Industrial fire brigades at refineries, depots and tunnels need a tracked firefighting robot that takes a heavy water jet where heat, smoke or a likely explosion keeps crews out. An operator drives it by radio, watches through its cameras and chooses a straight jet or a wide fog. It carries no pump or tank, but drags its hoses behind it. It must withstand radiant heat while water flows, cross wet rubble and fit through plant doorways.

We are a specialist maker and sell through regional dealers, who deliver it by light trailer and repair it. Their fitters must reach fuses and control electronics without dismantling the water side. We expect to build 150 a year. Dealers can sell it at about 60,000 US dollars, which sets the cost below.

| Need | Target or limit |
|---|---|
| Water output, at every aim | 80 L/s |
| Supply | two DN80 hoses, 10 bar; surges to 16 bar |
| Stability on level ground, at every aim | 1.5 times the tipping moment |
| Aim | 80° to each side; 10° down to 80° up |
| Water off after a stop or lost radio link | within 5 s |
| Mass | 750 kg at most |
| Length with couplings, at any aim ahead | 2,000 mm at most |
| Width, jet facing ahead | 1,050 mm at most |
| Height in transit | 1,600 mm at most |
| Height of camera view at work | 1,650 mm at least |
| Ground clearance, standing | 100 mm at least |
| Speed | 1.3 m/s at least |
| Pull at the tow point | 4.6 kN |
| Running time | 3 h at a mean load of 1.5 kW, from 48 V |
| Electrical enclosures | IP67 |
| Factory cost | under 25,000 US dollars |

# The design

**The jet against the robot's weight**

Water at 10 bar leaves at √(2 × 10⁶ / 1,000) = 44.7 m/s, so 80 kg/s pushes back with 3.6 kN. The jet's axis lies 737 mm above ground. Fired level, it tips the robot with 3,600 × 0.737 = 2,650 N m.

Could the largest permitted robot hold that? With the 1.5 margin it needs 3,980 N m. At 750 kg, that takes a lever of 3,980 / 7,360 = 0.54 m, which is more than half the permitted width. Folding legs would hold it, but then it could not drive while firing. So on its tracks alone I limit the jet.

A butterfly valve in the feed pipe opens only as far as the aim allows. The main board reads hose pressure, slew, elevation, nozzle setting and tilt, and sends the valve a set point. At 660 kg, with the centre of mass an estimated 0.29 m ahead of the last road wheels, the weight holds 1,900 N m backwards. It holds about 2,300 N m sideways. I use two thirds of each.

I count 515 N per bar at the nozzle (3,600 / 7), which is on the safe side: 80 L/s leaving at 7 bar pushes with 3.0 kN. A level jet may then have 1,267 / 0.737 / 515 = 3.3 bar, or 55 L/s. Raised 30° and aimed abeam, the full jet tips with 3,600 × (0.638 − 0.255) = 1,380 N m, under the 1,530 allowed.

The valve's spring shuts it in 3 s when power, a sensor or the radio link fails. Stopping 8 m/s in 60 m of hose over 3 s adds about 1.6 bar on average.

**A steel hull, because weight is useful**

An aluminium hull would save mass that the limit does not ask for and the jet needs. Mild steel is also cheaper, so the cost aim and stability agree. Belly and stern are folded from 7.94 mm plate; sides and top are 12.7 mm. Laser, press brake and welding suit 150 a year without tooling. The 46 kg battery lies in the front bay, where it counters a jet fired ahead.

**Two drives in a narrow hull**

The hull is 487 mm wide inside. Two 260 mm motors in line across it would not fit even without gearboxes. So each motor lies lengthwise and drives a 30:1 right-angle reducer.

A 3 kW motor at 3,000 rpm gives 9.5 N m, hence about 270 N m at the sprocket after losses, and 540 N m at peak. The reducer is rated 600 N m. Fifteen teeth at 60 mm pitch give 0.9 m a turn, or 1.5 m/s at 100 rpm.

A 4.6 kN pull needs 4,600 × 0.143 / 2 = 329 N m a side. That is above the continuous rating, so it is for short pulls.

The 42CrMo4 drive shaft runs in two 6209 bearings in a turned housing. The housing's pilot passes through a hull hole 1 mm larger and centres in the reducer. The welded hull therefore needs no bored seat.

**Tracks and springs**

The rubber tracks, 150 mm wide with steel cores, are bought, as a mould would never pay at this volume. Each side has five twin road wheels on trailing arms. The arms are pairs of laser-cut plates with turned hubs welded through them. One hub and one axle design serve all 18 wheel stations; only the turned aluminium wheels and their caps differ.

The jet loads the rear, so the last three springs have 9 mm wire at 115 N/mm, against 8 mm and 89 N/mm in front. At full stroke the rear springs carry 3.4 kN at about 620 MPa.

When road wheels rise the track slackens. A spring then pushes the front idler up to 32 mm forward. A stiff polyurethane spring allows 8 mm of recoil.

**A waterway whose jet does not turn it**

A nozzle 50 mm to one side of the slew axis would load its drive with 180 N m. I bend the pipe up, sideways and back, so that the jet's line meets both the slew and elevation axes. The drives then work only against weight and friction.

Each axis has a 52:1 worm, which locks itself with the help of the gearmotor's drag and can be turned by handwheel. Slew gives 2 × 52 × 0.4 = 41.6 N m and elevation 97.8 N m; the nozzle's weight asks an estimated 23 N m. The throated bronze wheels are bought from a gear maker.

The jet stands 124 mm beside the elevation swivel, whose bearings are 47 mm apart. The nearer one carries 3.6 × 147.5 / 47 = 11.3 kN. Water at 10 bar on the 81.5 mm seal bore adds about 5.2 kN of thrust, so the bearings are still to be confirmed with their supplier.

The bends have a radius of 72 mm on an 86 mm pipe, too tight for ordinary tube bending. They are sand cast in 304 stainless and welded. Three patterns make four castings, since feed and nozzle share one.

The 75 mm bore is a compromise. Water runs through it at 18 m/s, with 1.6 bar of velocity pressure. A 100 mm bore would cut losses to a third, but would enlarge every swivel, bend and valve high on the robot.

The nozzle's ring gap of 2,160 mm² passes 80 L/s at 7 bar, if the stream does not narrow beyond the gap. A sleeve with 50 mm of travel changes the jet into a 120° fog.

**Keeping cool**

A branch on the riser feeds a spray head with 24 holes of 2 mm. They strike a cone that throws about 2 L/s as a sheet over hood and tracks. This avoids heat shields and a special track, but it works only while the main valve is open.

**A view above the smoke and a low trailer load**

A fixed mast tall enough for the view would break the transit height. The camera head therefore rides on a 60 mm square aluminium tube, raised 500 mm by a self-locking screw actuator. Head and tube weigh about 7 kg, or 70 N against 500 N available. Two acetal guides stand 178 mm apart between centres, and fully raised the tube still reaches 10 mm below the lower one.

**One cable across the turning joint**

Water fills the slew axis, so a slip ring would have to surround the pipe. With only 90° of travel each way, an open cable loop is enough. A board on the monitor drives its motors locally, so one 8 mm cable carries power, CAN and video. Heat-resistant sleeving covers it.

**Building and reaching inside**

The hull is welded first, with studs in place of screw holes through its skin, except at the final drives. Each gear unit is lowered in and its shaft cartridge enters from outside. The suspension frames are built aside and bolted on. Electrics, pipework, mast and monitor follow. The tracks go on before the outer wheels.

For service, the monitor's cable is released from the plinth. Ten plinth screws, nine hood screws and one plug then free the hood, which slides forward past the monitor. Two small lids, six nuts each, then open over fuse, contactor and main board. The battery is workshop work: one pipe coupling is undone and the front lid is hoisted off with the monitor on it.

**Check against the brief**

- **Output:** missed for fog below about 5° and for the straight jet below about 30°, which gives 55 L/s when level and about 50 at 10° down. Above that, to be tested, but narrowly missed by this sum: 10 bar leaves 3 bar for losses, five quarter turns at a loss factor near 0.3 take 2.5 and the manifold's sharp-edged outlet 0.5 × 1.6 = 0.8, before the valve is counted. The nozzle needs a wider ring gap, sized from measured losses, which costs throw and changes the 515 N per bar. Low aims need folding legs, let down by radio when it stands to fire at full flow, and the valve must keep to its limits until they bear; their reach and grip are to be worked out for 10° down, where the full jet asks a grip of 0.6.
- **Supply:** both DN80 couplings are fitted. Surge strength is to be tested. In 6.35 mm sheet the manifold's two flat rear walls would reach 0.5 × 1.6 × (100 / 6.35)² ≈ 200 MPa at 16 bar, close to yield. All its walls are therefore 7.94 mm plate, which brings that to 127 MPa. Cover and floor span 114 mm inside and would reach 165 MPa in such plate, so they are 12.7 mm, for 64 MPa.
- **Stability:** to be tested, as it rests on an estimated centre of mass, on the valve control and, for the full jet at low aims, on the legs.
- **Aim:** met, 90° each way and −15° to +90°.
- **Water off:** met for the stop button, 3 s by the valve's rating. To be tested for a lost link, as the time to notice it adds to that. A lost radio link also ends the cooling spray, which is a real weakness near flames. This need as written stops the spray too, and the brief asks for heat resistance only while water flows. Should the buyer let its 2 L/s run on, it must branch off ahead of the main valve and be led past the slew joint to its head.
- **Mass:** to be checked once the legs are designed; 660 kg without them leaves 90 kg.
- **Length:** met, about 1.8 m with the nozzle level and its sleeve run out.
- **Width:** to be checked with the legs folded; 952 mm over the skirt screws leaves them 98 mm.
- **Transit height:** met, 1,413 mm.
- **Camera view:** met, 1,863 mm before the springs settle.
- **Clearance:** not yet shown. It is 136 mm under the tow eye unloaded and about 114 mm if the hull settles by 22 mm, the most any station gives under an even 650 N a wheel. But the estimated centre of mass lies 66 mm behind the middle wheels, so the stern sinks further. That is to be worked out with the legs' weight, and the rear springs preloaded more if it leaves under 100 mm.
- **Speed:** met, 1.5 m/s at rated motor speed.
- **Pull:** to be tested. It needs more than rated torque and a grip of 0.71. How long the motors bear that torque must come from their maker. Wet ground may grip less, and even at 750 kg the pull asks 0.63, so the buyer must say on what ground it is due.
- **Running time:** to be tested. 48 V × 105 Ah = 5.0 kWh against 4.5, so 3 h takes 89% of a new pack and leaves little for age or cold. If its maker's figures for these come to more than 11%, it falls short and the pack must grow to make up for them. Steady full-power driving would empty the pack in under an hour.
- **IP67:** to be tested. The lids squeeze their foam by 32% onto metal spacers.
- **Heat:** to be tested, also with a level straight jet, when the throttled valve leaves the spray only about 1.4 L/s; if that is too little, its holes must be larger.
- **Wet rubble:** to be tested with charged hoses in tow.
- **Explosive gas:** not shown. No electrical part is specified as explosion-protected. The buyer must say whether the robot enters gas zones; if so, those parts need certified replacements.
- **Service access:** met for the main and charging fuses, contactor, main board and monitor board. Missed for the auxiliary supply's fuse, which is part of the battery, and for the two motor controllers, which lie under the rear lid with mast and pipework standing on it. The controllers must move forward within reach of the small lids, with longer motor leads and a bay layout to be worked out; the auxiliary supply needs a 15 A fuse beside the main one, and 30 A in the battery, so that the one within reach blows first; its place among the traction cables and the way of its leads are to be worked out too. To be tried for the converter and both radios: they sit under the fixed plate between the two small lids, but their screws lie at most 62 mm in from an opening of 160 × 146 mm, with about 200 mm of height above them.
- **Cost:** not costed. The mild steel hull, shared hubs, bought tracks and shared casting pattern serve it.

The model that follows doesn't have the wider ring gap, the legs, the controllers' new place, the auxiliary supply's fuse within reach or the spray's own branch. All of them hold up its release, but for the spray's branch, which waits for the buyer's answer.

design.py (build123d, millimetres) builds the pieces and their assembly, and ends with product, the parts list, where each made piece names the folder of its shop programs. Its other words: bodies: what moves as one, the first standing still; joins: how the copies of a body hold; joints: a tree, each at 0 in the pose drawn; stops: copies that meet at the end of a range; loops: pins that close a linkage; couples: gears, screws, belts and cables; springs: their two ends; order: each copy with the way it comes from, and how far; show: about six seconds of the product at work; bends: pressed aside as the other moves; yearly: how many are made in a year; spec: the ratings, loads, sizes and flows of such a product; drives: what moves each axis; tools: tool points with their payload; harnesses: wires and cables with their ends, holds and runs, cut to length. Part 1 of 5:

FILE: design.py
"""Tracked firefighting robot with an 80 L/s monitor and a lifting camera head. It faces -y; its left is +x."""
import functools
import math
from contextlib import contextmanager

from build123d import *


X, Y, Z = Vector(1, 0, 0), Vector(0, 1, 0), Vector(0, 0, 1)
SIDES = {"left": 1, "right": -1}
SKIN, SHEET, THIN, LIGHT, PLATE, HEAVY = 1.9, 3.04, 4.76, 6.35, 7.94, 12.7  # stock gauges
SKIN_R, THIN_R, LIGHT_R, PLATE_R = 2, 5, 8, 10  # inside bend radii
SEAM = 0.05  # each panel stands this far back from a welded seam

# Hull
HULL_X, FLOOR_Z, HULL_Z = 256, 137, 388
BOW_Y, STERN_Y, BUTT_Y, BULKHEAD_Y = -532, 635, 440, 110  # stern, floor seam and bulkhead
BELLY = [(BOW_Y, HULL_Z), (BOW_Y, 282), (-404, FLOOR_Z), (BUTT_Y, FLOOR_Z)]
STERN = [(BUTT_Y, FLOOR_Z), (595, FLOOR_Z), (STERN_Y, 177), (STERN_Y, 320), (597, HULL_Z)]
BAY_X, BAY_Z, TOP_Z = HULL_X - HEAVY, FLOOR_Z + PLATE, HULL_Z + HEAVY
FOAM, LID_SPACER_D = 4.5, 18  # closed-cell foam, squeezed by a third onto spacers cut from SHEET
LID_X, LID_LAP, LID_EDGE, LID_STUD_X = 250, 29, 13, 110
LIDS = {"Front": (-532, -137), "Rear": (93, 596)}  # over battery and drives
LID_SEAT = TOP_Z + SHEET
FRONT_LID_Z, LID_Z = LID_SEAT + HEAVY, LID_SEAT + PLATE  # the front lid carries the monitor, the rear lid all else
HATCH, HATCH_AT, HATCH_LAP, HATCH_SEAL, HATCH_SPACER_D = (160, 146), (148, -38), 24, 10, 13  # one over the electrics on each side of the pipe
TOW, TOW_GAP, TOW_BORE = (STERN_Y + 30, 214), HEAVY + 1.5, 12.5  # pivot of the folding tow hook

# Running gear: (y, z) of each axis; widths count from the middle of the track
TRACK_X, TRACK_W, BELT, TREAD, LUG_H, LINKS = 368, 150, 15, 15, 15, 51
ROAD_D, SMALL_D, IDLER_D, SPROCKET_D, SPROCKET_TEETH = 146, 104, 176, 272, 15
ROAD_SINK = 1  # the road wheels press this far into the rubber
WHEEL_PITCH, ROAD_Z = 178, BELT + TREAD + ROAD_D / 2 - ROAD_SINK
ROAD = [(k * WHEEL_PITCH, ROAD_Z) for k in range(-2, 3)]
GUIDE, IDLER, SPROCKET = (-486, 171), (-558, 323), (543, 238)
ROLLERS = [(-218, 398), (140, 398)]
WHEEL_IN, WHEEL_OUT, WHEEL_FACE, NUT_SEAT = 41, 70, 66, 54
CORE_H, HORN_H, HORN_X = 11, 16, 13  # the track's steel cores: bar and horns above the belt's inner face; middle of each horn
CAP_D, SMALL_CAP_D, CAP_PCD = 86, 72, 58
HUB_D, HUB_W, AXLE_D, SHIELD_D = 60, 72, 25, 50  # the horns pass 6 under a small wheel's hub, and the shield turns 5 inside the hub's saddle
FRAME_GAP, ARM_GAP, BOSS_D, SPACER_D = 62, 47.6, 34, 20
SLIP, END_PLAY = 0.4, 0.6  # a spacer is this much shorter than its welded gap, and what turns on it this much shorter again
ARM, LEAD_ARM = (150, -152), (124, -146)  # from the pivot to the wheel
ARM_PIN, LEAD_PIN = (95, -65), (80, -74)  # from the pivot to the damper's lower eye; the first arm swings less, so that its wheels clear the second's
DAMPER_L, REAR_DAMPER_L, DAMPER_STROKE, DAMPER_LEAN, LEAD_LEAN = 150, 190, 25, -14, 14
SPRING_D, SPRING_WIRE, REAR_WIRE, TOP_SEAT, EYE_SEAT, DAMPER_D = 46, 8, 9, 16, 13, 26  # each seat is measured from its eye
EYE_TOP, BUFFER_L, BUFFER_SQUEEZE = 30, 16, 4
FRAME_BOLTS, FRAME_TOP = [(-320, 318), (-160, 318), (18, 318), (196, 318), (335, 318)], 392
SLIDE_Z, SLIDE_H, SLIDE_PINS, SLIDE_END, ANCHOR_Y = 370, 50, (-459, -388), -333, -289  # track tensioner
RECOIL, TAKE_UP, RECOIL_L = 8, 32, 25  # its travel back and forward, and the length of its recoil spring
SLIDE_GAP, SLEEVE_D = FRAME_GAP - 2 * LIGHT - 1.5, 14
TAKE_UP_Y, TAKE_UP_L, TAKE_UP_D, TAKE_UP_WIRE = -519, 85, 40, 5.5  # its coil spring, level with the idler's axis
SKIRT_X, SKIRT_RIM = 472.5, 20
SKIRT = [(-537, 250), (-233, 243), (-193, 277), (597, 266), (576, 333), (180, 428), (-268, 438), (-513, 413), (-572, 352)]
SKIRT_SCREWS = [(-432, 300), (-128, 348), (58, 348), (378, 335)]

# Final drive, along the shaft from the hull's side
SHAFT_D, HOUSING_D, HOUSING_PCD, HOUSING_FLANGE, HOUSING_PILOT, HOUSING_SEAL = 45, 100, 124, 14, 8, 142
SEAT_IN, SEAT_OUT, SHAFT_IN, SHAFT_OUT = 7, 43, -150, 121
FACE_GROOVE, SEAL_WASHER = (3.175, 1.95), 1.5  # width and depth for an O-ring of cord 2.5 in a flange
SPROCKET_PCD, SPROCKET_BORE, SEAL_D, SEAL_RUN = 94, 66, 65, (65, 78)
SPROCKET_SEAT = TRACK_X - HULL_X - HEAVY / 2
REDUCER_X, REDUCER_W, REDUCER_NECK, REDUCER_RATIO = 160, 130, 105, 30
QUILL_D, MOTOR_PCD = 65, 145

# Hood: corners of its left half
HOOD_X, NOSE_Y, TAIL_Y, HOOD_Z, HOOD_SCREW_Z = 266, -548, 611, 398, 416
NOSE_SHOULDER, NOSE_CREST = Vector(HOOD_X, NOSE_Y, 522), Vector(130, NOSE_Y, 548)
SHOULDER, TAIL_SHOULDER = Vector(HOOD_X, 160, 560), Vector(HOOD_X, TAIL_Y, 488)
RIDGE, VALLEY_XY, BROW_YZ, EAVE_X, TAIL_Z = Vector(168, 35, 615), (190, 58), (-440, 577), 252, 518
NOSE_SCREWS, TAIL_SCREWS, SIDE_SCREWS = (-208, 0, 208), (-208, 208), (-495, 100, 548)
LAMP_X, PORT_X, NOSE_Z = 203, 68, 470
DECK_SCREWS, FLANK_VENTS = {"Front": [(-172, 108), (60, 108)], "Rear": [(-172, 462), (60, 462)]}, [(576, 426 + 16 * k) for k in range(3)]
PARTING, MAST_GAP = 0.4, 4  # hood and aft deck each stand back from their parting; the aft deck passes the screw heads on the mast
PLINTH_FRONT, PLINTH_REAR, PLINTH_X, PLINTH_H, PLINTH_LEAN, PLINTH_RAMP = -380, -12, 90, (33, 18), 22, 72
PLINTH_SCREWS, PLINTH_TIE = (-362, -315, -205, -85), (78, 6)

# Mast and head
MAST_X, MAST_W, MAST_FRONT, MAST_REAR, MAST_TOP = -148, 160, 130, 322, 1210
MAST_FACE, MAST_CHAMFER = 68, 35
NECK, NECK_WALL, NECK_Y, NECK_L = 60, 3, 195, 712
LIFT_STROKE, LIFT_UP = 500, 27
MAST_SHELF, GUIDE_T, GUIDE_PLAY, WIPER = 1030, 12, 0.7, 2
HEAD_Z, HEAD_W, HEAD_H, HEAD_FRONT, HEAD_REAR = 1247, 256, 193, 110, 300
HEAD_TOP, HEAD_FLOOR, HEAD_CHIN, HEAD_SWEEP, LENS_Z = (76, 24), (82, 52), 26, 14, 143

# Waterway and monitor
PIPE_D, PIPE_WALL = 85, 5
PIPE_BORE = PIPE_D - 2 * PIPE_WALL
CAST_D, ELBOW_R = 86, 72  # the monitor's cast bends
FEED_Z, FLANGE_D, FLANGE_T, FLANGE_PCD = 470, 164, 16, 134
SEAL_BORE, SEAL_LAND, SEAL_GROOVE = 81.5, 81.1, 77.5  # the swivels' greased O-rings of cord 2.5; the land stays clear under the jet's load
PILOT_D, PILOT_L, FLANGE_SEAL = 81, 5, 95
FLAT_SEAL, FLAT_SEAL_GAP = 3, 2.4
MAIN_VALVE_Y, MAIN_VALVE_L, GROOVED_L = 211, 96, 46
GROOVED_D, GROOVE_D, GROOVE_SEAT, GROOVE_W = 88.9, 84.94, 15.88, 7.95  # DN80 grooved ends to AWWA C606
MANIFOLD, MANIFOLD_H = [(62, 622), (150, 657), (165, 718), (0, 752)], 100
SLEW_Y, SLEW_Z, RUN_Z, RETURN_SPAN, RETURN_LEAN = -272, 720, 878, 200, 45
SWIVEL_D, SWIVEL_TOP, SWIVEL_FOOT, SWIVEL_BORE = 118, 58, -52, 72
SLEW, ELEVATION, WORM_TILT = -11, 37, 48
TRAVEL, OVERRUN = {"slew": (-90 - SLEW, 90 - SLEW), "elevation": (-15 - ELEVATION, 90 - ELEVATION)}, 2  # limit switches; the stops lie this far beyond them
MODULE, WHEEL_TEETH, WORM_D, WHEEL_FACE_W, BACKLASH = 2, 52, 28, 18, 0.15
WORM_OFFSET = (MODULE * WHEEL_TEETH + WORM_D) / 2
CASE_D, CASE_END, GEARMOTOR_W, SLEW_HAND, ELEVATION_HAND = 46, 66, 62, 160, 295
SPRAY_X, GAUGE_AT, DRAIN_AT = 118, 10, 158
NOZZLE_THREAD, NIPPLE_Z, NOZZLE_SEAT, BARREL_D, NOZZLE_TIP = 90, 100, 146, 92, 335
SLEEVE_BACK, SLEEVE_OUT, SLEEVE_PIN, ACTUATOR_R, AIM_R = 5, 45, 255, 84, 98


# ---------------------------------------------------------------- the list of pieces, and modelling features

STEEL, S355, DEEP, C45, STAINLESS, ALUMINIUM, BRONZE = "mild steel S235", "structural steel S355", "steel DC01", "steel C45", "stainless steel 304", "aluminium 6061-T6", "phosphor bronze"
RED, BLACK, GREY, DARK, ZINC, BRIGHT = "#d9202c paint", "#17181a paint", "#50555c anodised", "#1c1d20 anodised", "zinc steel", "stainless steel"
PITCH = {3: 0.5, 4: 0.7, 5: 0.8, 6: 1, 8: 1.25, 10: 1.5, 12: 1.75}
CLEAR = {3: 3.4, 4: 4.5, 5: 5.5, 6: 6.6, 8: 9, 10: 11, 12: 13}
STUD_HOLE = {4: 6, 5: 7, 6: 8, 8: 10}  # clears the collar of a weld stud
PIECES = {}


def made(name, material, finish, **more):
    def listed(make):
        PIECES[name] = {"folder": make.__name__.removeprefix("make_"), "material": material, "finish": finish, **more}
        return functools.cache(make)
    return listed


def bought(name, what, finish, grams, material="aluminium", **more):
    def listed(make):
        PIECES[name] = {"bought": what, "finish": finish, "grams": grams, "material": material, **more}
        return functools.cache(make)
    return listed


def thread(male, d, pitch, start, end):
    """A thread between two points, or between two heights on the z axis."""
    start, end = (list(p) if hasattr(p, "__iter__") else [0, 0, p] for p in (start, end))
    return {"male": male, "d": d, "pitch": pitch, "from": start, "to": end}


def taps(d, spots, top, depth):
    return [thread(False, d, PITCH[d], (*p, top), (*p, top - depth)) for p in spots]


def sin(degrees):
    return math.sin(math.radians(degrees))


def cos(degrees):
    return math.cos(math.radians(degrees))


def on(point, way=Z, across=None):
    return Location(Plane(origin=Vector(point), z_dir=way, x_dir=across))


def upright(x):
    """Where a plate that is drawn in (y, z) stands."""
    return Location(Plane.YZ.offset(x))


def ring_of(count, d, start=0.0, centre=(0, 0)):
    return [(centre[0] + d / 2 * cos(start + 360 * k / count), centre[1] + d / 2 * sin(start + 360 * k / count)) for k in range(count)]


def corners(wide, high, centre=(0, 0)):
    return [(centre[0] + a * wide / 2, centre[1] + b * high / 2) for a, b in ((-1, -1), (1, -1), (1, 1), (-1, 1))]


def plus(a, b, times=1):
    return tuple(u + times * v for u, v in zip(a, b))


def loop(items):
    items = list(items)
    return list(zip(items, items[1:] + items[:1]))


def anticlockwise(points):
    return list(points) if sum(a[0] * b[1] - a[1] * b[0] for a, b in loop(points)) > 0 else list(points)[::-1]


def turned(profile, edge=0.0, at=Location(), mode=Mode.ADD):
    """Revolves a profile of (diameter, height) about z; edge chamfers its square outside corners."""
    points, outline = [Vector(d / 2, z) for d, z in anticlockwise(profile)], []
    for k, p in enumerate(points):
        a, b = points[k - 1] - p, points[(k + 1) % len(points)] - p
        square = edge and p.X > 0 and b.normalized().cross(a.normalized()).Z > 0.999 and min(a.length, b.length) > 2.2 * edge
        outline += [p + a.normalized() * edge, p + b.normalized() * edge] if square else [p]
    with BuildSketch(Plane(at * Location(Plane.XZ))) as section:
        Polygon(*outline, align=None)
    revolve(section.sketch.faces(), Axis(at.position, Plane(at).z_dir), mode=mode)


def tube(outside, inside, start, end, edge=0.0, at=Location(), mode=Mode.ADD):
    turned([(inside, start), (outside, start), (outside, end), (inside, end)], edge, at, mode)


def prism(outline, start, end, r=0.0, at=Location(), mode=Mode.ADD):
    """Extrudes a polygon, its corners rounded by r, between two heights."""
    with BuildSketch(Plane(at).offset(start)) as section:
        Polygon(*anticlockwise(outline), align=None)
        if r:
            fillet(section.vertices(), r)
    extrude(section.sketch, end - start, dir=Plane(at).z_dir, mode=mode)


def discs(d, spots, start, end, at=Location(), mode=Mode.ADD):
    with BuildSketch(Plane(at).offset(start)) as section:
        with Locations(*spots):
            Circle(d / 2)
    extrude(section.sketch, end - start, dir=Plane(at).z_dir, mode=mode)


def holes(d, spots=((0, 0),), start=-1.0, end=20.0, at=Location()):
    discs(d, spots, start, end, at, Mode.SUBTRACT)


def slots(wide, lines, start=-1.0, end=20.0, at=Location(), mode=Mode.SUBTRACT):
    """Round-ended slots, each between two centres."""
    with BuildSketch(Plane(at).offset(start)) as section:
        for a, b in lines:
            with Locations(((a[0] + b[0]) / 2, (a[1] + b[1]) / 2)):
                SlotCenterToCenter(math.dist(a, b), wide, rotation=math.degrees(math.atan2(b[1] - a[1], b[0] - a[0])))
    extrude(section.sketch, end - start, dir=Plane(at).z_dir, mode=mode)


def blind_tap(d, depth, at, pitches=3):
    """A tapped hole that goes down from at, with its core drilled so many pitches deeper."""
    core, floor = round(d - PITCH[d] + 0.01, 1), -depth - pitches * PITCH[d]
    turned([(0, 0), (d, 0), (d, -depth), (core, -depth), (core, floor), (0, floor - 0.3 * core)], at=at, mode=Mode.SUBTRACT)


def face_groove(bore):
    """For an O-ring of that bore, in a flange that looks down from z = 0."""
    wide, deep = FACE_GROOVE
    tube(bore + 2.5 + wide, bore + 2.5 - wide, 0, deep, mode=Mode.SUBTRACT)


def hexagon(flats, start, end, at=Location(), mode=Mode.ADD):
    prism(ring_of(6, flats / cos(30)), start, end, at=at, mode=mode)


def wrap(circles):
    """A taut band anticlockwise round circles (centre, radius): each with the angles at which the band meets and leaves it."""
    leave = [math.degrees(math.atan2(b[1] - a[1], b[0] - a[0]) - math.acos((r - s) / math.dist(a, b))) for (a, r), (b, s) in loop(circles)]
    return [(c, r, leave[k - 1], leave[k - 1] + (leave[k] - leave[k - 1]) % 360) for k, (c, r) in enumerate(circles)]


def polar(centre, r, angle):
    return centre[0] + r * cos(angle), centre[1] + r * sin(angle)


def wrapped(circles, start, end, mode=Mode.ADD):
    """Extrudes what a taut band round the circles encloses."""
    with BuildSketch(Plane.XY.offset(start)) as section:
        with BuildLine():
            for (c, r, meet, leave), (d, s, then, _) in loop(wrap(circles)):
                ThreePointArc(polar(c, r, meet), polar(c, r, (meet + leave) / 2), polar(c, r, leave))
                Line(polar(c, r, leave), polar(d, s, then))
        make_face()
    extrude(section.sketch, end - start, dir=Z, mode=mode)


def normal(facet):
    return sum((a.cross(b) for a, b in loop(facet)), Vector()).normalized()


def facing(way, *points):
    """A flat facet of a sheet's outer face, looking roughly along way."""
    points = [Vector(p) for p in points]
    return points if normal(points).dot(Vector(way)) > 0 else points[::-1]


def mirrored(facet):
    return [Vector(-p.X, p.Y, p.Z) for p in reversed(facet)]


def meet(point, way, facet):
    """Where the line from point along way meets the facet's plane."""
    point, n = Vector(point), normal(facet)
    return point + way * ((facet[0] - point).dot(n) / way.dot(n))


def folded(facets, t, r, welded=(), clear=0.0, parted=()):
    """Sheet metal behind its outer facets: bent where two of them share an edge, cut back for a corner weld where one shares it with a facet in welded, or for a gap if that is in parted too.
    With clear it is a tray: all rims are bent from the first facet, and end that far from their corners."""
    trimmed, bends = [], []
    for i, facet in enumerate(facets):
        n, lines = normal(facet), []
        for k, (a, b) in enumerate(loop(facet)):
            along, back = (b - a).normalized(), 0
            for j, other in enumerate([*facets, *welded]):
                shared = [m for m, (c, d) in enumerate(loop(other)) if (c - b).length + (d - a).length < 0.01]
                if shared:
                    angle = math.atan2(n.cross(normal(other)).dot(along), n.dot(normal(other)))
                    back = math.tan(abs(angle) / 2) * (t * (angle > 0) + r * (j < len(facets))) + (PARTING if other in parted else SEAM) * (j >= len(facets))
                    if clear and i and 0 < j < len(facets):
                        back = clear
                    elif i < j < len(facets):
                        bends.append((i, k, j, shared[0], angle))
                    break
            lines.append((a + n.cross(along) * back, along))
        trimmed.append([p + u * ((q - p).cross(v).dot(n) / u.cross(v).dot(n)) for (p, u), (q, v) in loop(lines[-1:] + lines[:-1])])
    for facet in trimmed:
        plane = Plane(facet[0], z_dir=normal(facet))
        prism([tuple(plane.to_local_coords(p))[:2] for p in facet], -t, 0, at=Location(plane))
    for i, k, j, m, angle in bends:
        (a, b), (c, d), n = loop(trimmed[i])[k], loop(trimmed[j])[m], normal(facets[i])
        along = (b - a).normalized()
        first, last = max(0, (d - a).dot(along)), min((b - a).length, (c - a).dot(along))
        with BuildSketch(Plane(a, x_dir=along, z_dir=along.cross(n))) as section:
            Polygon((first, -t), (last, -t), (last, 0), (first, 0), align=None)
        revolve(section.sketch.faces(), Axis(a - n * (t + r), along) if angle > 0 else Axis(a + n * r, -along), abs(math.degrees(angle)))


def strip(path, start, end, at=Location()):
    """The facets of a sheet of one section; its outer face is on the right of the path."""
    place = Plane(at).from_local_coords
    return [[place((*a, start)), place((*b, start)), place((*b, end)), place((*a, end))] for a, b in zip(path, path[1:])]


def piped(start, heading, moves, r=ELBOW_R, outside=CAST_D, bore=PIPE_BORE):
    """A run of pipe: a move is a straight length, or (angle, the side that the bend goes to). Gives its two ends, z outward."""
    point, first = Vector(start), on(start, -heading)
    for move in moves:
        with BuildSketch(Plane(point, z_dir=heading)) as section:
            Circle(outside / 2)
            if bore:
                Circle(bore / 2, mode=Mode.SUBTRACT)
        if isinstance(move, tuple):
            angle, toward = move
            revolve(section.sketch.faces(), Axis(point + toward * r, heading.cross(toward)), angle)
            point, heading = point + (heading * sin(angle) + toward * (1 - cos(angle))) * r, heading * cos(angle) + toward * sin(angle)
        else:
            extrude(section.sketch, move, dir=heading)
            point += heading * move
    return first, on(point, heading)


# ---------------------------------------------------------------- standard parts

CAP_HEADS = {3: (5.5, 2.5), 4: (7, 3), 5: (8.5, 4), 6: (10, 5), 8: (13, 6), 10: (16, 8), 12: (18, 10)}  # ISO 4762: head, key
BUTTON_HEADS = {4: (7.6, 2.5), 5: (9.5, 3), 6: (10.5, 4)}  # ISO 7380
NUTS = {4: (7, 3.2), 5: (8, 4.7), 6: (10, 5.2), 8: (13, 6.8), 10: (16, 8.4), 12: (18, 10.8)}  # flats, height


@functools.cache
def make_cap_screw(d, length):
    head, key = CAP_HEADS[d]
    with BuildPart() as part:
        turned([(0, -length), (d - 1, -length), (d, 0.5 - length), (d, 0), (head, 0), (head, 0.9 * d), (head - 0.2 * d, d), (0, d)])
        hexagon(key, 0.45 * d, d, mode=Mode.SUBTRACT)
    return part.part


@functools.cache
def make_button_screw(d, length):
    head, key = BUTTON_HEADS[d]
    with BuildPart() as part:
        with BuildSketch(Plane.XZ):
            with BuildLine():
                Polyline((0.4 * d, 0.55 * d), (0, 0.55 * d), (0, -length), (d / 2 - 0.5, -length), (d / 2, 0.5 - length), (d / 2, 0), (head / 2, 0), (head / 2, 0.08 * d))
                RadiusArc((head / 2, 0.08 * d), (0.4 * d, 0.55 * d), -0.6 * head)
            make_face()
        revolve(axis=Axis.Z)
        hexagon(key, 0.22 * d, d, mode=Mode.SUBTRACT)
    return part.part


@functools.cache
def make_sunk_screw(d, length):
    with BuildPart() as part:
        turned([(0, -length), (0.8 * d, -length), (d, 0.1 * d - length), (d, -0.62 * d), (2.24 * d, 0), (0, 0)])
        hexagon({4: 2.5, 5: 3, 10: 6}[d], -0.44 * d, 0, mode=Mode.SUBTRACT)
    return part.part


@functools.cache
def make_nut(d, thin=False):
    with BuildPart() as part:
        hexagon(NUTS[d][0], 0, d / 2 if thin else NUTS[d][1])
        holes(d)
    return part.part


@functools.cache
def make_lock_nut(d):
    flats, high = NUTS[d]
    top = max(5, high + 0.3 * d)
    with BuildPart() as part:
        hexagon(flats, 0, high)
        turned([(0, high), (0.94 * flats, high), (0.8 * flats, top), (0, top)])
        holes(d)
    return part.part


@functools.cache
def make_weld_stud(d, length):
    collar = min(d + 1.5, 9)
    with BuildPart() as part:
        turned([(0, 0), (collar, 0), (collar, 1), (d, 1), (d, length - 0.5), (d - 1, length), (0, length)])
    return part.part


@functools.cache
def make_weld_bush(d, length):
    with BuildPart() as part:
        turned([(0, 0), (d + 2, 0), (d + 2, length), (d, length), (d, 0.8), (0, 0.8)])
    return part.part


PANEL_NUTS = {12: 17, 17: 22, 22: 27, 30: 36, 42: 50, 60: 70}  # flats


@functools.cache
def make_panel_nut(d):
    with BuildPart() as part:
        hexagon(PANEL_NUTS[d], 0, 5)
        holes(d)
    return part.part


BEARINGS = {6202: (15, 35, 11), 6205: (25, 52, 15), 6209: (45, 85, 19), 61817: (85, 110, 13)}  # bore, outside, width


def housing_seat(number):
    """H7 in the monitor, where the outer rings slide in; M7 elsewhere, where they are pressed."""
    return BEARINGS[number][1] + (0.02 if number in (6202, 61817) else -0.02)


def raceway(number, play=0.0):
    bore, outside, wide = BEARINGS[number]
    d = bore + 0.32 * (outside - bore) + play
    return [(d, 0), (d, 0.3 * wide), (d + 2, 0.3 * wide + 0.5), (d + 2, 0.7 * wide - 0.5), (d, 0.7 * wide), (d, wide)]


@functools.cache
def make_inner_ring(number):
    bore, _, wide = BEARINGS[number]
    with BuildPart() as part:
        turned([(bore, 0), *raceway(number), (bore, wide)], 0.6)
    return part.part


@functools.cache
def make_outer_ring(number):
    _, outside, wide = BEARINGS[number]
    with BuildPart() as part:
        turned([(outside, 0), *raceway(number, 0.2), (outside, wide)], 0.6)
    return part.part


@functools.cache
def make_key(wide, high, length):
    with BuildPart() as part:
        slots(wide, [(((wide - length) / 2, 0), ((length - wide) / 2, 0))], 0, high, mode=Mode.ADD)
    return part.part


@functools.cache
def make_o_ring(bore, cord):
    with BuildPart() as part:
        Torus((bore + cord) / 2, cord / 2)
    return part.part


def key_seat(wide, length, floor, middle):
    """A DIN 6885 seat on the +x side of a shaft."""
    slots(wide, [(((wide - length) / 2, 0), ((length - wide) / 2, 0))], 0, 20, on((floor, 0, middle), X, Z))


def keyway(wide, reach, start, end):
    prism(corners(reach, wide, (reach / 2, 0)), start, end, mode=Mode.SUBTRACT)


# ---------------------------------------------------------------- hull

ACROSS = Location(Plane.YZ)
PEDESTAL_STUDS = [p for apart in (216, 72) for p in corners(146, apart, (0, SLEW_Y))]
PIPE_REST_Y = 500
PIPE_REST_STUDS = [(x, PIPE_REST_Y + 42) for x in (-60, 60)]
MAST_STUDS = [(MAST_X + x, y) for x in (-66, 66) for y in (MAST_FRONT + 3, MAST_REAR + 22)]
ANTENNAS, WHIP, STOP = [(195, 522), (-195, 522)], (-103, 425), (170, 419)
STOOL_H, STOOL_STUDS = 99, [(74, -12), (74, 12)]
STOOLS = [on((*p, LID_Z), Z, X * way) for p, way in zip((*ANTENNAS, WHIP, STOP), (-1, 1, -1, -1))]
GLAND_Y = 76
GLANDS = {name: (x, GLAND_Y) for name, x in {"right antenna": -228, "head": -196, "lift": MAST_X, "whip": -60, "nose": 60, "monitor": 95, "pressure": 128, "valve": 161, "stop": 194, "left antenna": 228}.items()}
VENT, HATCHES = (-105, GLAND_Y), [Pos(side * HATCH_AT[0], HATCH_AT[1]) for side in SIDES.values()]
HATCH_STUDS = [tuple(k * (size / 2 + HATCH_SEAL + HATCH_SPACER_D / 2) for k, size in zip((i, j), HATCH)) for i in (-1, 0, 1) for j in (-1, 0, 1) if j]
HANDLE_D, HANDLE_L, HANDLE_H, HANDLE_R = 10, 120, 40, 20
HANDLE = (-HANDLE_L / 2, 0, 0), Z, [HANDLE_H - HANDLE_R, (90, X), HANDLE_L - 2 * HANDLE_R, (90, -Z), HANDLE_H - HANDLE_R]
HANDLES = {"Front": [on((x, sum(LIDS["Front"]) / 2, FRONT_LID_Z), Z, Y) for x in (-190, 190)], "Rear": [Pos(*p, LID_Z) for p in ((125, 325), (-140, 382))]}


def lid_studs(name):
    front, rear = LIDS[name][0] + LID_EDGE, LIDS[name][1] - LID_EDGE
    edge = LID_X - LID_EDGE
    return [(x, front + (rear - front) * j / 4) for x in (-edge, -LID_STUD_X, LID_STUD_X, edge) for j in range(5) if abs(x) == edge or j in (0, 4)]


def lid_outline(name, inset=0):
    front, rear = LIDS[name]
    return corners(2 * (LID_X - inset), rear - front - 2 * inset, (0, (front + rear) / 2))


def hatch_outline(out=0):
    return corners(HATCH[0] + 2 * out, HATCH[1] + 2 * out)


@made("Hull belly", STEEL, BLACK)
def make_hull_belly():
    with BuildPart() as part:
        folded(strip(BELLY, -BAY_X, BAY_X, ACROSS), PLATE, PLATE_R)
    return part.part


@made("Hull stern", STEEL, BLACK)
def make_hull_stern():
    with BuildPart() as part:
        folded(strip(STERN, -BAY_X, BAY_X, ACROSS), PLATE, PLATE_R)
        for at in STERN_PORTS.values():  # key switch and charging socket
            holes(22.4, start=-10, at=at)
    return part.part


@made("Hull side", STEEL, BLACK)
def make_hull_side():
    with BuildPart() as part:
        prism(BELLY[:-1] + STERN[1:], 0, HEAVY)
        fillet([e for e in part.edges().filter_by(Axis.Z) if e.center().Y < HULL_Z - 1], PLATE + PLATE_R)
        holes(HOUSING_D + 1, [SPROCKET])
        holes(CLEAR[10], ring_of(6, HOUSING_PCD, 30, SPROCKET))
    return part.part


@made("Hull top", STEEL, BLACK)
def make_hull_top():
    with BuildPart() as part:
        prism(corners(2 * (HOOD_X - SKIN - 1.5), TAIL_Y - NOSE_Y - 2 * (SKIN + 1.5), (0, (NOSE_Y + TAIL_Y) / 2)), 0, HEAVY, 6)
        for name in LIDS:
            prism(lid_outline(name, LID_LAP), 0, HEAVY, 12, mode=Mode.SUBTRACT)
        for at in HATCHES:
            prism(hatch_outline(), 0, HEAVY, 10, at, Mode.SUBTRACT)
        holes(16, [*GLANDS.values(), VENT])
    return part.part


@made("Bulkhead", STEEL, BLACK)
def make_bulkhead():
    with BuildPart() as part:
        prism(corners(2 * BAY_X, HULL_Z - BAY_Z, (0, (HULL_Z + BAY_Z) / 2)), 0, PLATE)
        holes(GROMMET_HOLE, GROMMETS)
        holes(FAN - 4, [FAN_AT])
        holes(4, corners(FAN_SCREWS, FAN_SCREWS, FAN_AT))
    return part.part


@made("Frame spigot", STEEL, BLACK)
def make_frame_spigot():
    length = TRACK_X - FRAME_GAP / 2 - PLATE - HULL_X
    with BuildPart() as part:
        tube(40, 0, 0, length, 1)
        blind_tap(12, 28, Pos(0, 0, length))
    return part.part


@made("Hood lug", STEEL, BLACK)
def make_hood_lug():
    with BuildPart() as part:
        prism([(-15, TOP_Z - HOOD_SCREW_Z), (15, TOP_Z - HOOD_SCREW_Z), (15, 5), (9, 11), (-9, 11), (-15, 5)], -PLATE, 0)
        holes(6, start=-10)
    return part.part


def lid(name, t):
    prism(lid_outline(name), 0, t, 12)
    holes(STUD_HOLE[8], lid_studs(name))


def lid_gasket(name):
    prism(lid_outline(name), 0, FOAM, 12)
    prism(lid_outline(name, LID_LAP), 0, FOAM, 12, mode=Mode.SUBTRACT)
    holes(LID_SPACER_D + 1, lid_studs(name))


@made("Front lid", STEEL, BLACK)
def make_front_lid():
    with BuildPart() as part:
        lid("Front", HEAVY)
    return part.part


@made("Rear lid", STEEL, BLACK)
def make_rear_lid():
    with BuildPart() as part:
        lid("Rear", PLATE)
    return part.part


@made("Lid handle", STEEL, BLACK)
def make_lid_handle():
    with BuildPart() as part:
        piped(*HANDLE, HANDLE_R, HANDLE_D, 0)
    return part.part


@made("Front gasket", "foam", "black rubber")
def make_front_gasket():
    with BuildPart() as part:
        lid_gasket("Front")
    return part.part


@made("Rear gasket", "foam", "black rubber")
def make_rear_gasket():
    with BuildPart() as part:
        lid_gasket("Rear")
    return part.part


@made("Lid spacer", STAINLESS, BRIGHT)
def make_lid_spacer():
    with BuildPart() as part:
        tube(LID_SPACER_D, STUD_HOLE[8], 0, SHEET)
    return part.part


@made("Service lid", STEEL, BLACK)
def make_service_lid():  # nothing stands on it or runs over it
    with BuildPart() as part:
        prism(hatch_outline(HATCH_LAP), 0, THIN, 6)
        holes(STUD_HOLE[6], HATCH_STUDS)
    return part.part


@made("Service gasket", "foam", "black rubber")
def make_service_gasket():  # self-adhesive
    with BuildPart() as part:
        prism(hatch_outline(HATCH_SEAL), 0, FOAM, 4)
        prism(hatch_outline(), 0, FOAM, 10, mode=Mode.SUBTRACT)
    return part.part


@made("Service spacer", STAINLESS, BRIGHT)
def make_service_spacer():
    with BuildPart() as part:
        tube(HATCH_SPACER_D, STUD_HOLE[6], 0, SHEET)
    return part.part


@made("Tow lug", STEEL, BLACK)
def make_tow_lug():
    with BuildPart() as part:
        prism(corners(TOW[0] - STERN_Y, 38, ((STERN_Y - TOW[0]) / 2, 0)), 0, HEAVY)
        discs(38, [(0, 0)], 0, HEAVY)
        holes(TOW_BORE)
    return part.part


@made("Tow hook", S355, BLACK)
def make_tow_hook():  # a closed eye for a shackle; it hangs folded and swings up to pull
    with BuildPart() as part:
        wrapped([((0, 0), 18), ((0, -48), TOW[0] - STERN_Y)], 0, HEAVY)
        holes(32, [(0, -48)])
        holes(TOW_BORE)
    return part.part


# ---------------------------------------------------------------- final drive

REDUCER = f"flange-mounted bevel-helical reducer {REDUCER_RATIO}:1, 600 N m, hollow shaft {SHAFT_D}"
MOTOR = "brushless motor 48 V 3 kW 3000 rpm with Hall sensors and spring-applied brake"
REDUCER_INPUT = on((-REDUCER_NECK, 0, -REDUCER_W / 2), -X, Y)
KEY_FLOOR, KEY_REACH = SHAFT_D / 2 - 5.5, SHAFT_D / 2 + 3.8  # DIN 6885, 14 x 9
QUILL_KEY_L, QUILL_KEY, HUB_KEY_L, HUB_KEY = 100, -95, 50, 92
REDUCER_FACE = BAY_X - REDUCER_X
QUILL_END = REDUCER_FACE - 12


@bought("Reducer case", REDUCER, "dark grey paint", 23750, "cast iron", threads=taps(10, ring_of(6, HOUSING_PCD, 30), REDUCER_FACE, 19)
        + [thread(False, 8, 1.25, (REDUCER_INPUT * Pos(*p, 0)).position, (REDUCER_INPUT * Pos(*p, -16)).position) for p in ring_of(4, MOTOR_PCD, 45)])
def make_reducer_case():
    with BuildPart() as part:
        prism(corners(164, 148, (-8, 0)), -REDUCER_W, 0, 26)
        prism(corners(130, REDUCER_W), -16, 0, 10, REDUCER_INPUT)
        recess = REDUCER_FACE - HOUSING_PILOT - 1
        turned([(0, 0), (110, 0), (110, REDUCER_FACE - 22), (148, REDUCER_FACE - 22), (148, REDUCER_FACE), (HOUSING_D, REDUCER_FACE), (HOUSING_D, recess), (0, recess)], 1)
        holes(QUILL_D + 0.1, start=-110, end=QUILL_END + 0.1)
        holes(QUILL_D - 7, end=REDUCER_FACE)
        holes(10, ring_of(6, HOUSING_PCD, 30), REDUCER_FACE - 19, REDUCER_FACE)
        holes(8, ring_of(4, MOTOR_PCD, 45), -16, at=REDUCER_INPUT)
        holes(110.05, start=-4, at=REDUCER_INPUT)
        holes(40.1, start=-REDUCER_NECK, at=REDUCER_INPUT)
    return part.part


@bought("Reducer output", REDUCER, "steel", 2400, "steel")
def make_reducer_output():
    with BuildPart() as part:
        tube(QUILL_D, SHAFT_D, -109.9, QUILL_END, 1)
        keyway(14, KEY_REACH, -110, REDUCER_FACE)
    return part.part


@bought("Reducer input", REDUCER, "steel", 550, "steel")
def make_reducer_input():
    with BuildPart() as part:
        tube(40, 0, QUILL_D / 2 + 0.5 - REDUCER_NECK, -4.2, 0.5)
        holes(22.02, start=-50)
        keyway(6, 13.8, -50, 0)
    return part.part


@bought("Drive motor", MOTOR, "black paint", 11500, "steel")
def make_drive_motor():
    with BuildPart() as part:
        prism(corners(130, 130), 0, 14, 10)
        turned([(0, -3.5), (110, -3.5), (110, 14), (122, 14), (122, 205), (112, 205), (112, 246), (90, 246), (90, 260), (0, 260)], 1)
        prism(corners(30, 60, (70, 0)), 120, 200, 4)  # terminal box
        holes(CLEAR[8], ring_of(4, MOTOR_PCD, 45))
        holes(22.1, start=-4, end=250)
        holes(62, start=49, end=181)
    return part.part


@bought("Drive rotor", MOTOR, "steel", 3500, "steel")
def make_drive_rotor():
    with BuildPart() as part:
        tube(22, 0, -48, 249.9, 0.5)
        tube(60, 0, 50, 180)
        key_seat(6, 28, 7.5, -28)
    return part.part


def drive_housing_blank():
    pilot, seat, nose = HOUSING_D - 0.04, housing_seat(6209), -HEAVY - HOUSING_PILOT
    turned([(seat, nose), (pilot, nose), (pilot, 0), (156, 0), (156, HOUSING_FLANGE), (104, HOUSING_FLANGE), (104, 76), (seat, 76), (seat, SEAT_OUT), (77, SEAT_OUT), (77, SEAT_IN), (seat, SEAT_IN)], 1)


@made("Drive housing", STEEL, BLACK)
def make_drive_housing():  # its pilot passes clear through the hull's side and centres the reducer, so the hull needs no bored seat
    with BuildPart() as part:
        drive_housing_blank()
        face_groove(HOUSING_SEAL)
        holes(CLEAR[10], ring_of(6, HOUSING_PCD, 30))
    return part.part


@bought("Seal washer", "bonded seal washer M10, 10.7 x 16 x 1.5", BRIGHT, 1, "stainless steel")
def make_seal_washer():
    with BuildPart() as part:
        tube(16, 10.7, 0, SEAL_WASHER)
    return part.part


@made("Drive shaft", "alloy steel 42CrMo4", "steel")
def make_drive_shaft():
    d, tail, clip = SHAFT_D + 0.01, SHAFT_D - 0.06, SEAT_IN - BEARINGS[6209][2]  # k6 seats, e7 in the reducer; DIN 471 groove
    with BuildPart() as part:
        turned([(0, SHAFT_IN), (tail, SHAFT_IN), (tail, clip - 2), (42.5, clip - 2), (42.5, clip), (tail, clip), (d, clip + 1), (d, SEAT_IN), (54, SEAT_IN), (54, SEAT_OUT), (d, SEAT_OUT), (d, SHAFT_OUT), (0, SHAFT_OUT)], 1)
        key_seat(14, QUILL_KEY_L, KEY_FLOOR, QUILL_KEY)
        key_seat(14, HUB_KEY_L, KEY_FLOOR, HUB_KEY)
        blind_tap(12, 28, Pos(0, 0, SHAFT_OUT))
    return part.part


@bought("Circlip", "circlip DIN 471 45 x 1.75", "blackened steel", 8, "spring steel", flexible=True)
def make_circlip():
    with BuildPart() as part:
        tube(52, 42.5, 0, 1.75)
        keyway(5, 30, 0, 2)
    return part.part


@bought("Shaft seal", "double-lip shaft seal 65 x 85 x 10", "black rubber", 45, "rubber NBR")
def make_shaft_seal():
    with BuildPart() as part:
        turned([(85, 0), (85, 10), (65, 10), (65, 8.5), (68, 6), (65, 3), (65, 2), (70, 1), (72, 7), (80, 7), (80, 0)])
    return part.part


@made("Sprocket hub", C45, "blackened steel")
def make_sprocket_hub():  # hardened and ground under the seal
    nose, pilot, bore = SEAT_OUT + BEARINGS[6209][2], SPROCKET_BORE - 0.4, SHAFT_D + 0.06
    with BuildPart() as part:
        turned([(bore, nose), (57, nose), (SEAL_D, SEAL_RUN[0]), (SEAL_D, SEAL_RUN[1]), (112, SEAL_RUN[1]), (112, SPROCKET_SEAT), (pilot, SPROCKET_SEAT), (pilot, SHAFT_OUT + 1), (bore, SHAFT_OUT + 1)], 1)
        keyway(14, KEY_REACH, nose, SHAFT_OUT + 1)
        for p in ring_of(8, SPROCKET_PCD, 22.5):
            blind_tap(8, 16, Pos(*p, SPROCKET_SEAT))
    return part.part


@made("Sprocket", "wear steel 450 HB", BLACK)
def make_sprocket():  # runs between the horns of the track's cores, which lie in its gaps
    r = SPROCKET_D / 2
    with BuildPart() as part:
        with BuildSketch() as outline:
            Circle(r)
            with PolarLocations(r, SPROCKET_TEETH):
                Polygon((-CORE_H - 0.2, -7), (4, -14), (4, 14), (-CORE_H - 0.2, 7), align=None, mode=Mode.SUBTRACT)
            fillet(outline.vertices(), 3)
        extrude(amount=HEAVY)
        holes(SPROCKET_BORE)
        holes(CLEAR[8], ring_of(8, SPROCKET_PCD, 22.5))
        holes(36, ring_of(8, 170))
    return part.part


@made("End plate", STEEL, ZINC)
def make_end_plate():
    with BuildPart() as part:
        tube(62, CLEAR[12], 0, LIGHT)
    return part.part


# ---------------------------------------------------------------- suspension, wheels and tracks

PIVOTS = [plus(wheel, ARM if k else LEAD_ARM, -1) for k, wheel in enumerate(ROAD)]
LOWER_EYES = [plus(pivot, ARM_PIN if k else LEAD_PIN) for k, pivot in enumerate(PIVOTS)]
DAMPER_LENGTHS = [DAMPER_L] * 2 + [REAR_DAMPER_L] * 3
UPPER_EYES = [polar(eye, DAMPER_LENGTHS[k], 90 - (DAMPER_LEAN if k else LEAD_LEAN)) for k, eye in enumerate(LOWER_EYES)]
TRACK_WHEELS = [(ROAD[0], ROAD_D - 2 * ROAD_SINK), (ROAD[-1], ROAD_D - 2 * ROAD_SINK), (SPROCKET, SPROCKET_D), (ROLLERS[1], SMALL_D), (ROLLERS[0], SMALL_D), (IDLER, IDLER_D), (GUIDE, SMALL_D)]
DAMPERS = {length: f"oil damper {length}, stroke {DAMPER_STROKE}, with top eye, spring seat, rebound stop and M10 rod" for length in DAMPER_LENGTHS}
PIVOT_W = FRAME_GAP - SLIP - END_PLAY
LUG_LEAD = 4
TREAD_GROOVE, BLOCK_L, BLOCK_TIP, BLOCK_STEP = 20, 29, 20, 42


def track_line(out):
    return [(centre, d / 2 + out) for centre, d in TRACK_WHEELS]


def track_places(shift=0.0):
    """A place at each pitch along the track's cords, y outward; one lies level with the sprocket's axis."""
    spans, length = [], 0
    for (c, r, first, last), (d, s, then, _) in loop(wrap(track_line(BELT / 2))):
        if c == SPROCKET:
            zero = length + r * math.radians(-first % 360)
        spans.append((length, c, r, first, last))
        length += r * math.radians(last - first) + math.dist(polar(c, r, last), polar(d, s, then))
    places = []
    for k in range(LINKS):
        run = (zero + (k + shift) * length / LINKS) % length
        start, c, r, first, last = [span for span in spans if span[0] <= run][-1]
        angle = min(first + math.degrees((run - start) / r), last)
        places.append(Pos(*polar(polar(c, r, angle), run - start - r * math.radians(angle - first), angle + 90)) * Rot(0, 0, angle - 90))
    return places


def tread_block(side):
    section = lambda less: [(-BLOCK_L / 2, -3), (BLOCK_L / 2 - less, -3), (BLOCK_L / 2 - less, 0), (BLOCK_TIP / 2 - less, TREAD), (-BLOCK_TIP / 2, TREAD), (-BLOCK_L / 2, 0)]
    with BuildPart() as part:
        prism(section(0), side * TREAD_GROOVE / 2, side * BLOCK_STEP)
        prism(section(8), side * BLOCK_STEP, side * TRACK_W / 2)
        prism([(TREAD, side * 56), (TREAD, side * TRACK_W / 2), (7, side * TRACK_W / 2)], -20, 20, at=ACROSS, mode=Mode.SUBTRACT)
    return part.part


def drive_lug():
    """Holds both ends of a core, and is guided between the paired wheels"""
    with BuildPart() as part:
        for side in (1, -1):  # its sloping ends lead it in between the wheels
            prism([(-14, 3), (14, 3), (14, 0), (7, -LUG_H), (-7, -LUG_H), (-14, 0)], side * HORN_X, side * WHEEL_IN)
            prism([(0, side * WHEEL_IN), (-LUG_H, side * WHEEL_IN), (-LUG_H, side * (WHEEL_IN - LUG_LEAD))], -20, 20, at=ACROSS, mode=Mode.SUBTRACT)
    return part.part


def drafted(foot, top, high, y=0):
    """A tapered block on the core's back, between two rounded rectangles."""
    sections = []
    for size, z in ((foot, -4), (top, high)):
        with BuildSketch(Plane.XY.offset(z)) as section:
            with Locations((0, y)):
                RectangleRounded(*size, 2)
        sections.append(section.sketch)
    loft(sections, ruled=True)


def track_core():
    """What stands out of the rubber: the sprocket drives its bar and is guided between its horns"""
    with BuildPart() as part:
        drafted((22, 74), (10, 70), CORE_H)
        for side in (1, -1):
            drafted((29, 12), (11, 7), HORN_H, side * HORN_X)
    return on((0, 0, 0), -Y, X) * part.part


@bought("Track", f"endless rubber track {TRACK_W} x 60 x {LINKS}, with steel cords and forged cores", "#26282c rubber", 19000, "rubber NR")
def make_track():
    with BuildPart() as part:
        wrapped(track_line(BELT), -TRACK_W / 2, TRACK_W / 2)
        wrapped(track_line(0), -TRACK_W / 2, TRACK_W / 2, Mode.SUBTRACT)
        for lug, shift, out in ((tread_block(1), 0, 1), (tread_block(-1), 0.5, 1), (drive_lug(), 0, -1), (track_core(), 0, -1)):
            with Locations(*[at * Pos(0, out * BELT / 2) for at in track_places(shift)]):
                add(lug)
    return part.part

@made("Frame plate", STEEL, BLACK)
def make_frame_plate():
    lower = []
    for y, z in PIVOTS[1:]:
        lower += [(y - 70, z + 45), (y - 42, z + 45), (y - 18, z - 21), (y + 16, z - 21), (y + 52, z + 45)]
    y, z = PIVOTS[0]
    outline = [(y - 22, z - 21), (y + 18, z - 21), (y + 62, z + 25), *lower, (400, 295), (400, 362), (275, FRAME_TOP), (y - 2, FRAME_TOP), (y - 2, 320)]
    with BuildPart() as part:
        prism(outline, 0, PLATE, 10)
        holes(HUB_D + 0.2, ROLLERS)
        holes(12.5, PIVOTS)
        holes(CLEAR[12], FRAME_BOLTS)
        holes(10.5, UPPER_EYES + [(y, SLIDE_Z) for y in SLIDE_PINS])
        for wide, y in ((24, ANCHOR_Y - RECOIL_L - 8), (16, ANCHOR_Y + HEAVY + 9)):  # a spanner reaches the tensioner's nuts here
            prism(corners(wide, 60, (y, SLIDE_Z + 16)), 0, PLATE, 5, mode=Mode.SUBTRACT)
    return part.part


@made("Frame spacer", C45, ZINC)
def make_frame_spacer():  # also the pin of each arm
    with BuildPart() as part:
        tube(SPACER_D - 0.14, 12.5, (SLIP - FRAME_GAP) / 2, (FRAME_GAP - SLIP) / 2, 0.8)
    return part.part


def bolt_sleeve(gap):
    tube(SLEEVE_D - 0.1, 10.2, (SLIP - gap) / 2, (gap - SLIP) / 2, 0.3)


@made("Frame sleeve", C45, ZINC)
def make_frame_sleeve():  # the pin of each damper's top eye and of the idler's slide
    with BuildPart() as part:
        bolt_sleeve(FRAME_GAP)
    return part.part


@made("Arm sleeve", C45, ZINC)
def make_arm_sleeve():  # the pin of each damper's lower eye
    with BuildPart() as part:
        bolt_sleeve(ARM_GAP)
    return part.part


@made("Skirt standoff", STEEL, BLACK)
def make_skirt_standoff():
    length = SKIRT_X - SKIN - TRACK_X - FRAME_GAP / 2 - PLATE
    with BuildPart() as part:
        tube(18, 0, 0, length, 0.5)
        blind_tap(6, 14, Pos(0, 0, length))
    return part.part


def arm_holes(wheel, pin):
    holes(BOSS_D + 0.2)
    holes(HUB_D + 0.2, [wheel])
    holes(10.5, [pin])


@made("Arm plate", STEEL, "#303236 paint")
def make_arm_plate():
    with BuildPart() as part:
        wrapped([((0, 0), 26), (ARM, 25), (ARM_PIN, 17)], 0, LIGHT)
        arm_holes(ARM, ARM_PIN)
        slots(14, [((38, -38), (62, -62))])
    return part.part


@made("Lead arm plate", STEEL, "#303236 paint")
def make_lead_arm_plate():  # carries the guide wheel too
    guide = plus(GUIDE, PIVOTS[0], -1)
    with BuildPart() as part:
        wrapped([((0, 0), 26), (guide, 22), (LEAD_ARM, 25), (LEAD_PIN, 17)], 0, LIGHT)
        arm_holes(LEAD_ARM, LEAD_PIN)
        holes(HUB_D + 0.2, [guide])
    return part.part


@made("Pivot boss", STEEL, "#303236 paint")
def make_pivot_boss():
    with BuildPart() as part:
        tube(BOSS_D, 25, -ARM_GAP / 2 - LIGHT, ARM_GAP / 2 + LIGHT, 0.5)
    return part.part


@made("Pivot bush", BRONZE, "bronze")
def make_pivot_bush():
    with BuildPart() as part:
        tube(25.08, SPACER_D, -PIVOT_W / 2, PIVOT_W / 2, 0.5)
    return part.part


@made("Slide cheek", S355, BLACK)
def make_slide_cheek():
    (y, z), top, foot = IDLER, SLIDE_Z + SLIDE_H / 2, SLIDE_Z - SLIDE_H / 2
    kink = y + 88, foot
    with BuildPart() as part:
        prism([(y - 14, z + 18), (y + 10, z - 24), (y + 52, z - 24), kink, (SLIDE_END, foot), (SLIDE_END, top), (y + 62, top)], 0, LIGHT)
        fillet(part.edges().filter_by(Axis.Z).sort_by_distance((*kink, LIGHT / 2))[0], 40)
        fillet(part.edges().filter_by(Axis.Z).group_by(Axis.X)[-1], 5)
        holes(HUB_D + 0.2, [IDLER])
        slots(SLEEVE_D + 0.4, [((pin - RECOIL - 1, SLIDE_Z), (pin + TAKE_UP - 0.2, SLIDE_Z)) for pin in SLIDE_PINS])
    return part.part


@made("Slide end", STEEL, BLACK, threads=taps(12, [(0, 0)], HEAVY, HEAVY))
def make_slide_end():
    with BuildPart() as part:
        prism(corners(SLIDE_GAP, 34), 0, HEAVY)
        holes(12)
    return part.part


@made("Tension anchor", STEEL, BLACK)
def make_tension_anchor():
    with BuildPart() as part:
        prism(corners(FRAME_GAP, TAKE_UP_D), 0, HEAVY)
        holes(CLEAR[12])
    return part.part


@made("Spring plate", STEEL, BLACK)
def make_spring_plate():
    with BuildPart() as part:
        prism(corners(SLIDE_GAP, TAKE_UP_D), 0, PLATE)
        holes(CLEAR[12])
    return part.part


@made("Spring spigot", STEEL, BLACK)
def make_spring_spigot():  # plug welded from behind; the two meet at full recoil, so that a blow on the idler passes straight into the frame
    d, length = TAKE_UP_D - 2 * TAKE_UP_WIRE - 1.5, (TAKE_UP_L - RECOIL) / 2
    with BuildPart() as part:
        turned([(0, -5), (CLEAR[12] - 0.2, -5), (CLEAR[12] - 0.2, 0), (d, 0), (d, length), (0, length)], 1)
    return part.part


@made("Take-up spring", "spring steel", BLACK)
def make_take_up_spring():  # pushes the idler forward into the slack that the road wheels leave
    with BuildPart() as part:
        tube(TAKE_UP_D, TAKE_UP_D - 2 * TAKE_UP_WIRE, 0, TAKE_UP_L)
    return part.part


@bought("Recoil spring", f"polyurethane die spring {TAKE_UP_D} x 13.5 x {RECOIL_L}, 90 Shore A, 1.1 kN/mm", "#b3261e rubber", 33, "TPU")
def make_recoil_spring():  # under the stud's nuts, it cushions the pull in reverse, a stone in the track and a bump
    with BuildPart() as part:
        tube(TAKE_UP_D, 13.5, 0, RECOIL_L)
    return part.part


@made("Recoil washer", STEEL, ZINC)
def make_recoil_washer():
    with BuildPart() as part:
        tube(TAKE_UP_D + 4, CLEAR[12], 0, THIN)
    return part.part


@functools.cache
def make_stud(d, length):
    with BuildPart() as part:
        tube(d, 0, -length, 0, 0.6)
    return part.part


HUB_SEAT = HUB_W / 2 - BEARINGS[6205][2]


@made("Wheel hub", STEEL, "#303236 paint")
def make_wheel_hub():
    seat, end = housing_seat(6205), HUB_W / 2
    with BuildPart() as part:
        turned([(seat, -end), (HUB_D, -end), (HUB_D, end), (seat, end), (seat, HUB_SEAT), (46, HUB_SEAT), (46, -HUB_SEAT), (seat, -HUB_SEAT)], 0.5)
    return part.part


AXLE_END, AXLE_KEY, AXLE_SOCKET = WHEEL_FACE - 1, 10, 9  # a hex socket in each end


def axle_blank():
    floor = AXLE_END - AXLE_SOCKET - 3
    half = [(31, HUB_SEAT), (AXLE_D + 0.01, HUB_SEAT), (AXLE_D + 0.01, NUT_SEAT - 4), (17.6, NUT_SEAT - 4), (17.6, NUT_SEAT - 1), (20, NUT_SEAT - 1), (20, AXLE_END), (0, AXLE_END)]
    turned(half + [(d, -z) for d, z in reversed(half)], 1)
    for side in (1, -1):
        turned([(0, side * AXLE_END), (AXLE_KEY, side * AXLE_END), (AXLE_KEY, side * floor), (0, side * (floor - 0.3 * AXLE_KEY))], mode=Mode.SUBTRACT)


@made("Axle", C45, "steel", threads=[thread(True, 20, 1.5, s * AXLE_END, s * (NUT_SEAT - 1)) for s in (1, -1)])
def make_axle():  # k6 under the bearings, a slip fit under the wheels
    with BuildPart() as part:
        axle_blank()
        for side in (1, -1):
            hexagon(AXLE_KEY + 0.1, side * (AXLE_END - AXLE_SOCKET), side * AXLE_END, mode=Mode.SUBTRACT)
    return part.part


@bought("Axle nut", "self-locking shaft nut GUK M20 x 1.5", ZINC, 30, "steel", threads=[thread(False, 20, 1.5, 0, 9.6)])
def make_axle_nut():
    with BuildPart() as part:
        turned([(20, 0), (32, 0), (32, 6.5), (27, 6.5), (27, 9.6), (20, 9.6)])
        holes(4, ring_of(4, 32))
    return part.part


def wheel(d):
    bore = AXLE_D + 0.06
    shield = [(33, HUB_W / 2 + 1), (SHIELD_D, HUB_W / 2 + 1), (SHIELD_D, WHEEL_IN)]  # keeps jets and grit off the bearing's seal
    turned([(bore, HUB_W / 2), (33, HUB_W / 2), *shield, (d - 4, WHEEL_IN), (d, WHEEL_IN + 2), (d, WHEEL_OUT - 3), (d - 6, WHEEL_OUT), (d - 18, WHEEL_OUT), (d - 26, WHEEL_FACE),
            (46, WHEEL_FACE), (46, NUT_SEAT), (bore, NUT_SEAT)], 0.5)
    for p in ring_of(4, CAP_PCD, 45):
        blind_tap(4, 12, Pos(*p, WHEEL_FACE))


@made("Road wheel", ALUMINIUM, GREY)
def make_road_wheel():
    with BuildPart() as part:
        wheel(ROAD_D)
    return part.part


@made("Small wheel", ALUMINIUM, GREY)
def make_small_wheel():
    with BuildPart() as part:
        wheel(SMALL_D)
    return part.part


@made("Idler wheel", ALUMINIUM, GREY)
def make_idler_wheel():
    with BuildPart() as part:
        wheel(IDLER_D)
    return part.part


def hub_cap(d):
    discs(d, [(0, 0)], 0, LIGHT)
    with Locations(*[(*p, LIGHT) for p in ring_of(4, CAP_PCD, 45)]):
        CounterSinkHole(CLEAR[4] / 2, 4.48, counter_sink_angle=90)


@made("Hub cap", ALUMINIUM, GREY)
def make_hub_cap():
    with BuildPart() as part:
        hub_cap(CAP_D)
    return part.part


@made("Small hub cap", ALUMINIUM, GREY)
def make_small_hub_cap():
    with BuildPart() as part:
        hub_cap(SMALL_CAP_D)
    return part.part


def damper_mouth(length):
    return EYE_TOP + BUFFER_L - BUFFER_SQUEEZE + DAMPER_STROKE - length


def damper_body(length):
    """Hangs from its eye."""
    mouth = damper_mouth(length)
    turned([(0, -8), (20, -8), (20, 4 - TOP_SEAT), (SPRING_D, 4 - TOP_SEAT), (SPRING_D, -TOP_SEAT), (DAMPER_D, -TOP_SEAT), (DAMPER_D, mouth), (0, mouth)], 0.5)
    tube(22, 0, -PIVOT_W / 2, PIVOT_W / 2, 0.5, ACROSS)
    holes(SLEEVE_D, start=-40, end=40, at=ACROSS)
    turned([(0, 0), (10.1, 0), (10.1, 15), (22.1, 15), (22.1, 25 + DAMPER_STROKE), (0, 25 + DAMPER_STROKE)], at=Pos(0, 0, mouth), mode=Mode.SUBTRACT)


def damper_rod(length):
    tip, piston = EYE_TOP - 13 - length, damper_mouth(length) + 15
    turned([(0, tip), (10, tip), (10, piston), (22, piston), (22, piston + 10), (0, piston + 10)], 0.5)


def rod_thread(length):
    return [thread(True, 10, 1.5, EYE_TOP - length, EYE_TOP - 13 - length)]


@bought("Damper body", DAMPERS[DAMPER_L], "black paint", 400, "steel")
def make_damper_body():
    with BuildPart() as part:
        damper_body(DAMPER_L)
    return part.part


@bought("Damper rod", DAMPERS[DAMPER_L], "chrome", 70, "steel", threads=rod_thread(DAMPER_L))
def make_damper_rod():
    with BuildPart() as part:
        damper_rod(DAMPER_L)
    return part.part


@bought("Rear damper body", DAMPERS[REAR_DAMPER_L], "black paint", 500, "steel")
def make_rear_damper_body():
    with BuildPart() as part:
        damper_body(REAR_DAMPER_L)
    return part.part


@bought("Rear damper rod", DAMPERS[REAR_DAMPER_L], "chrome", 70, "steel", threads=rod_thread(REAR_DAMPER_L))
def make_rear_damper_rod():
    with BuildPart() as part:
        damper_rod(REAR_DAMPER_L)
    return part.part


@made("Damper eye", C45, ZINC, threads=[thread(False, 10, 1.5, EYE_TOP, EYE_TOP - 16)])
def make_damper_eye():  # also the seat of spring and buffer
    d = ARM_GAP - SLIP - END_PLAY
    with BuildPart() as part:
        turned([(0, -13), (d - 10, -13), (d, -8), (d, EYE_SEAT), (DAMPER_D, EYE_SEAT), (DAMPER_D, EYE_TOP), (0, EYE_TOP)], 0.5)
        blind_tap(10, 16, Pos(0, 0, EYE_TOP), 2)
        holes(SLEEVE_D, start=-40, end=40, at=ACROSS)
    return part.part
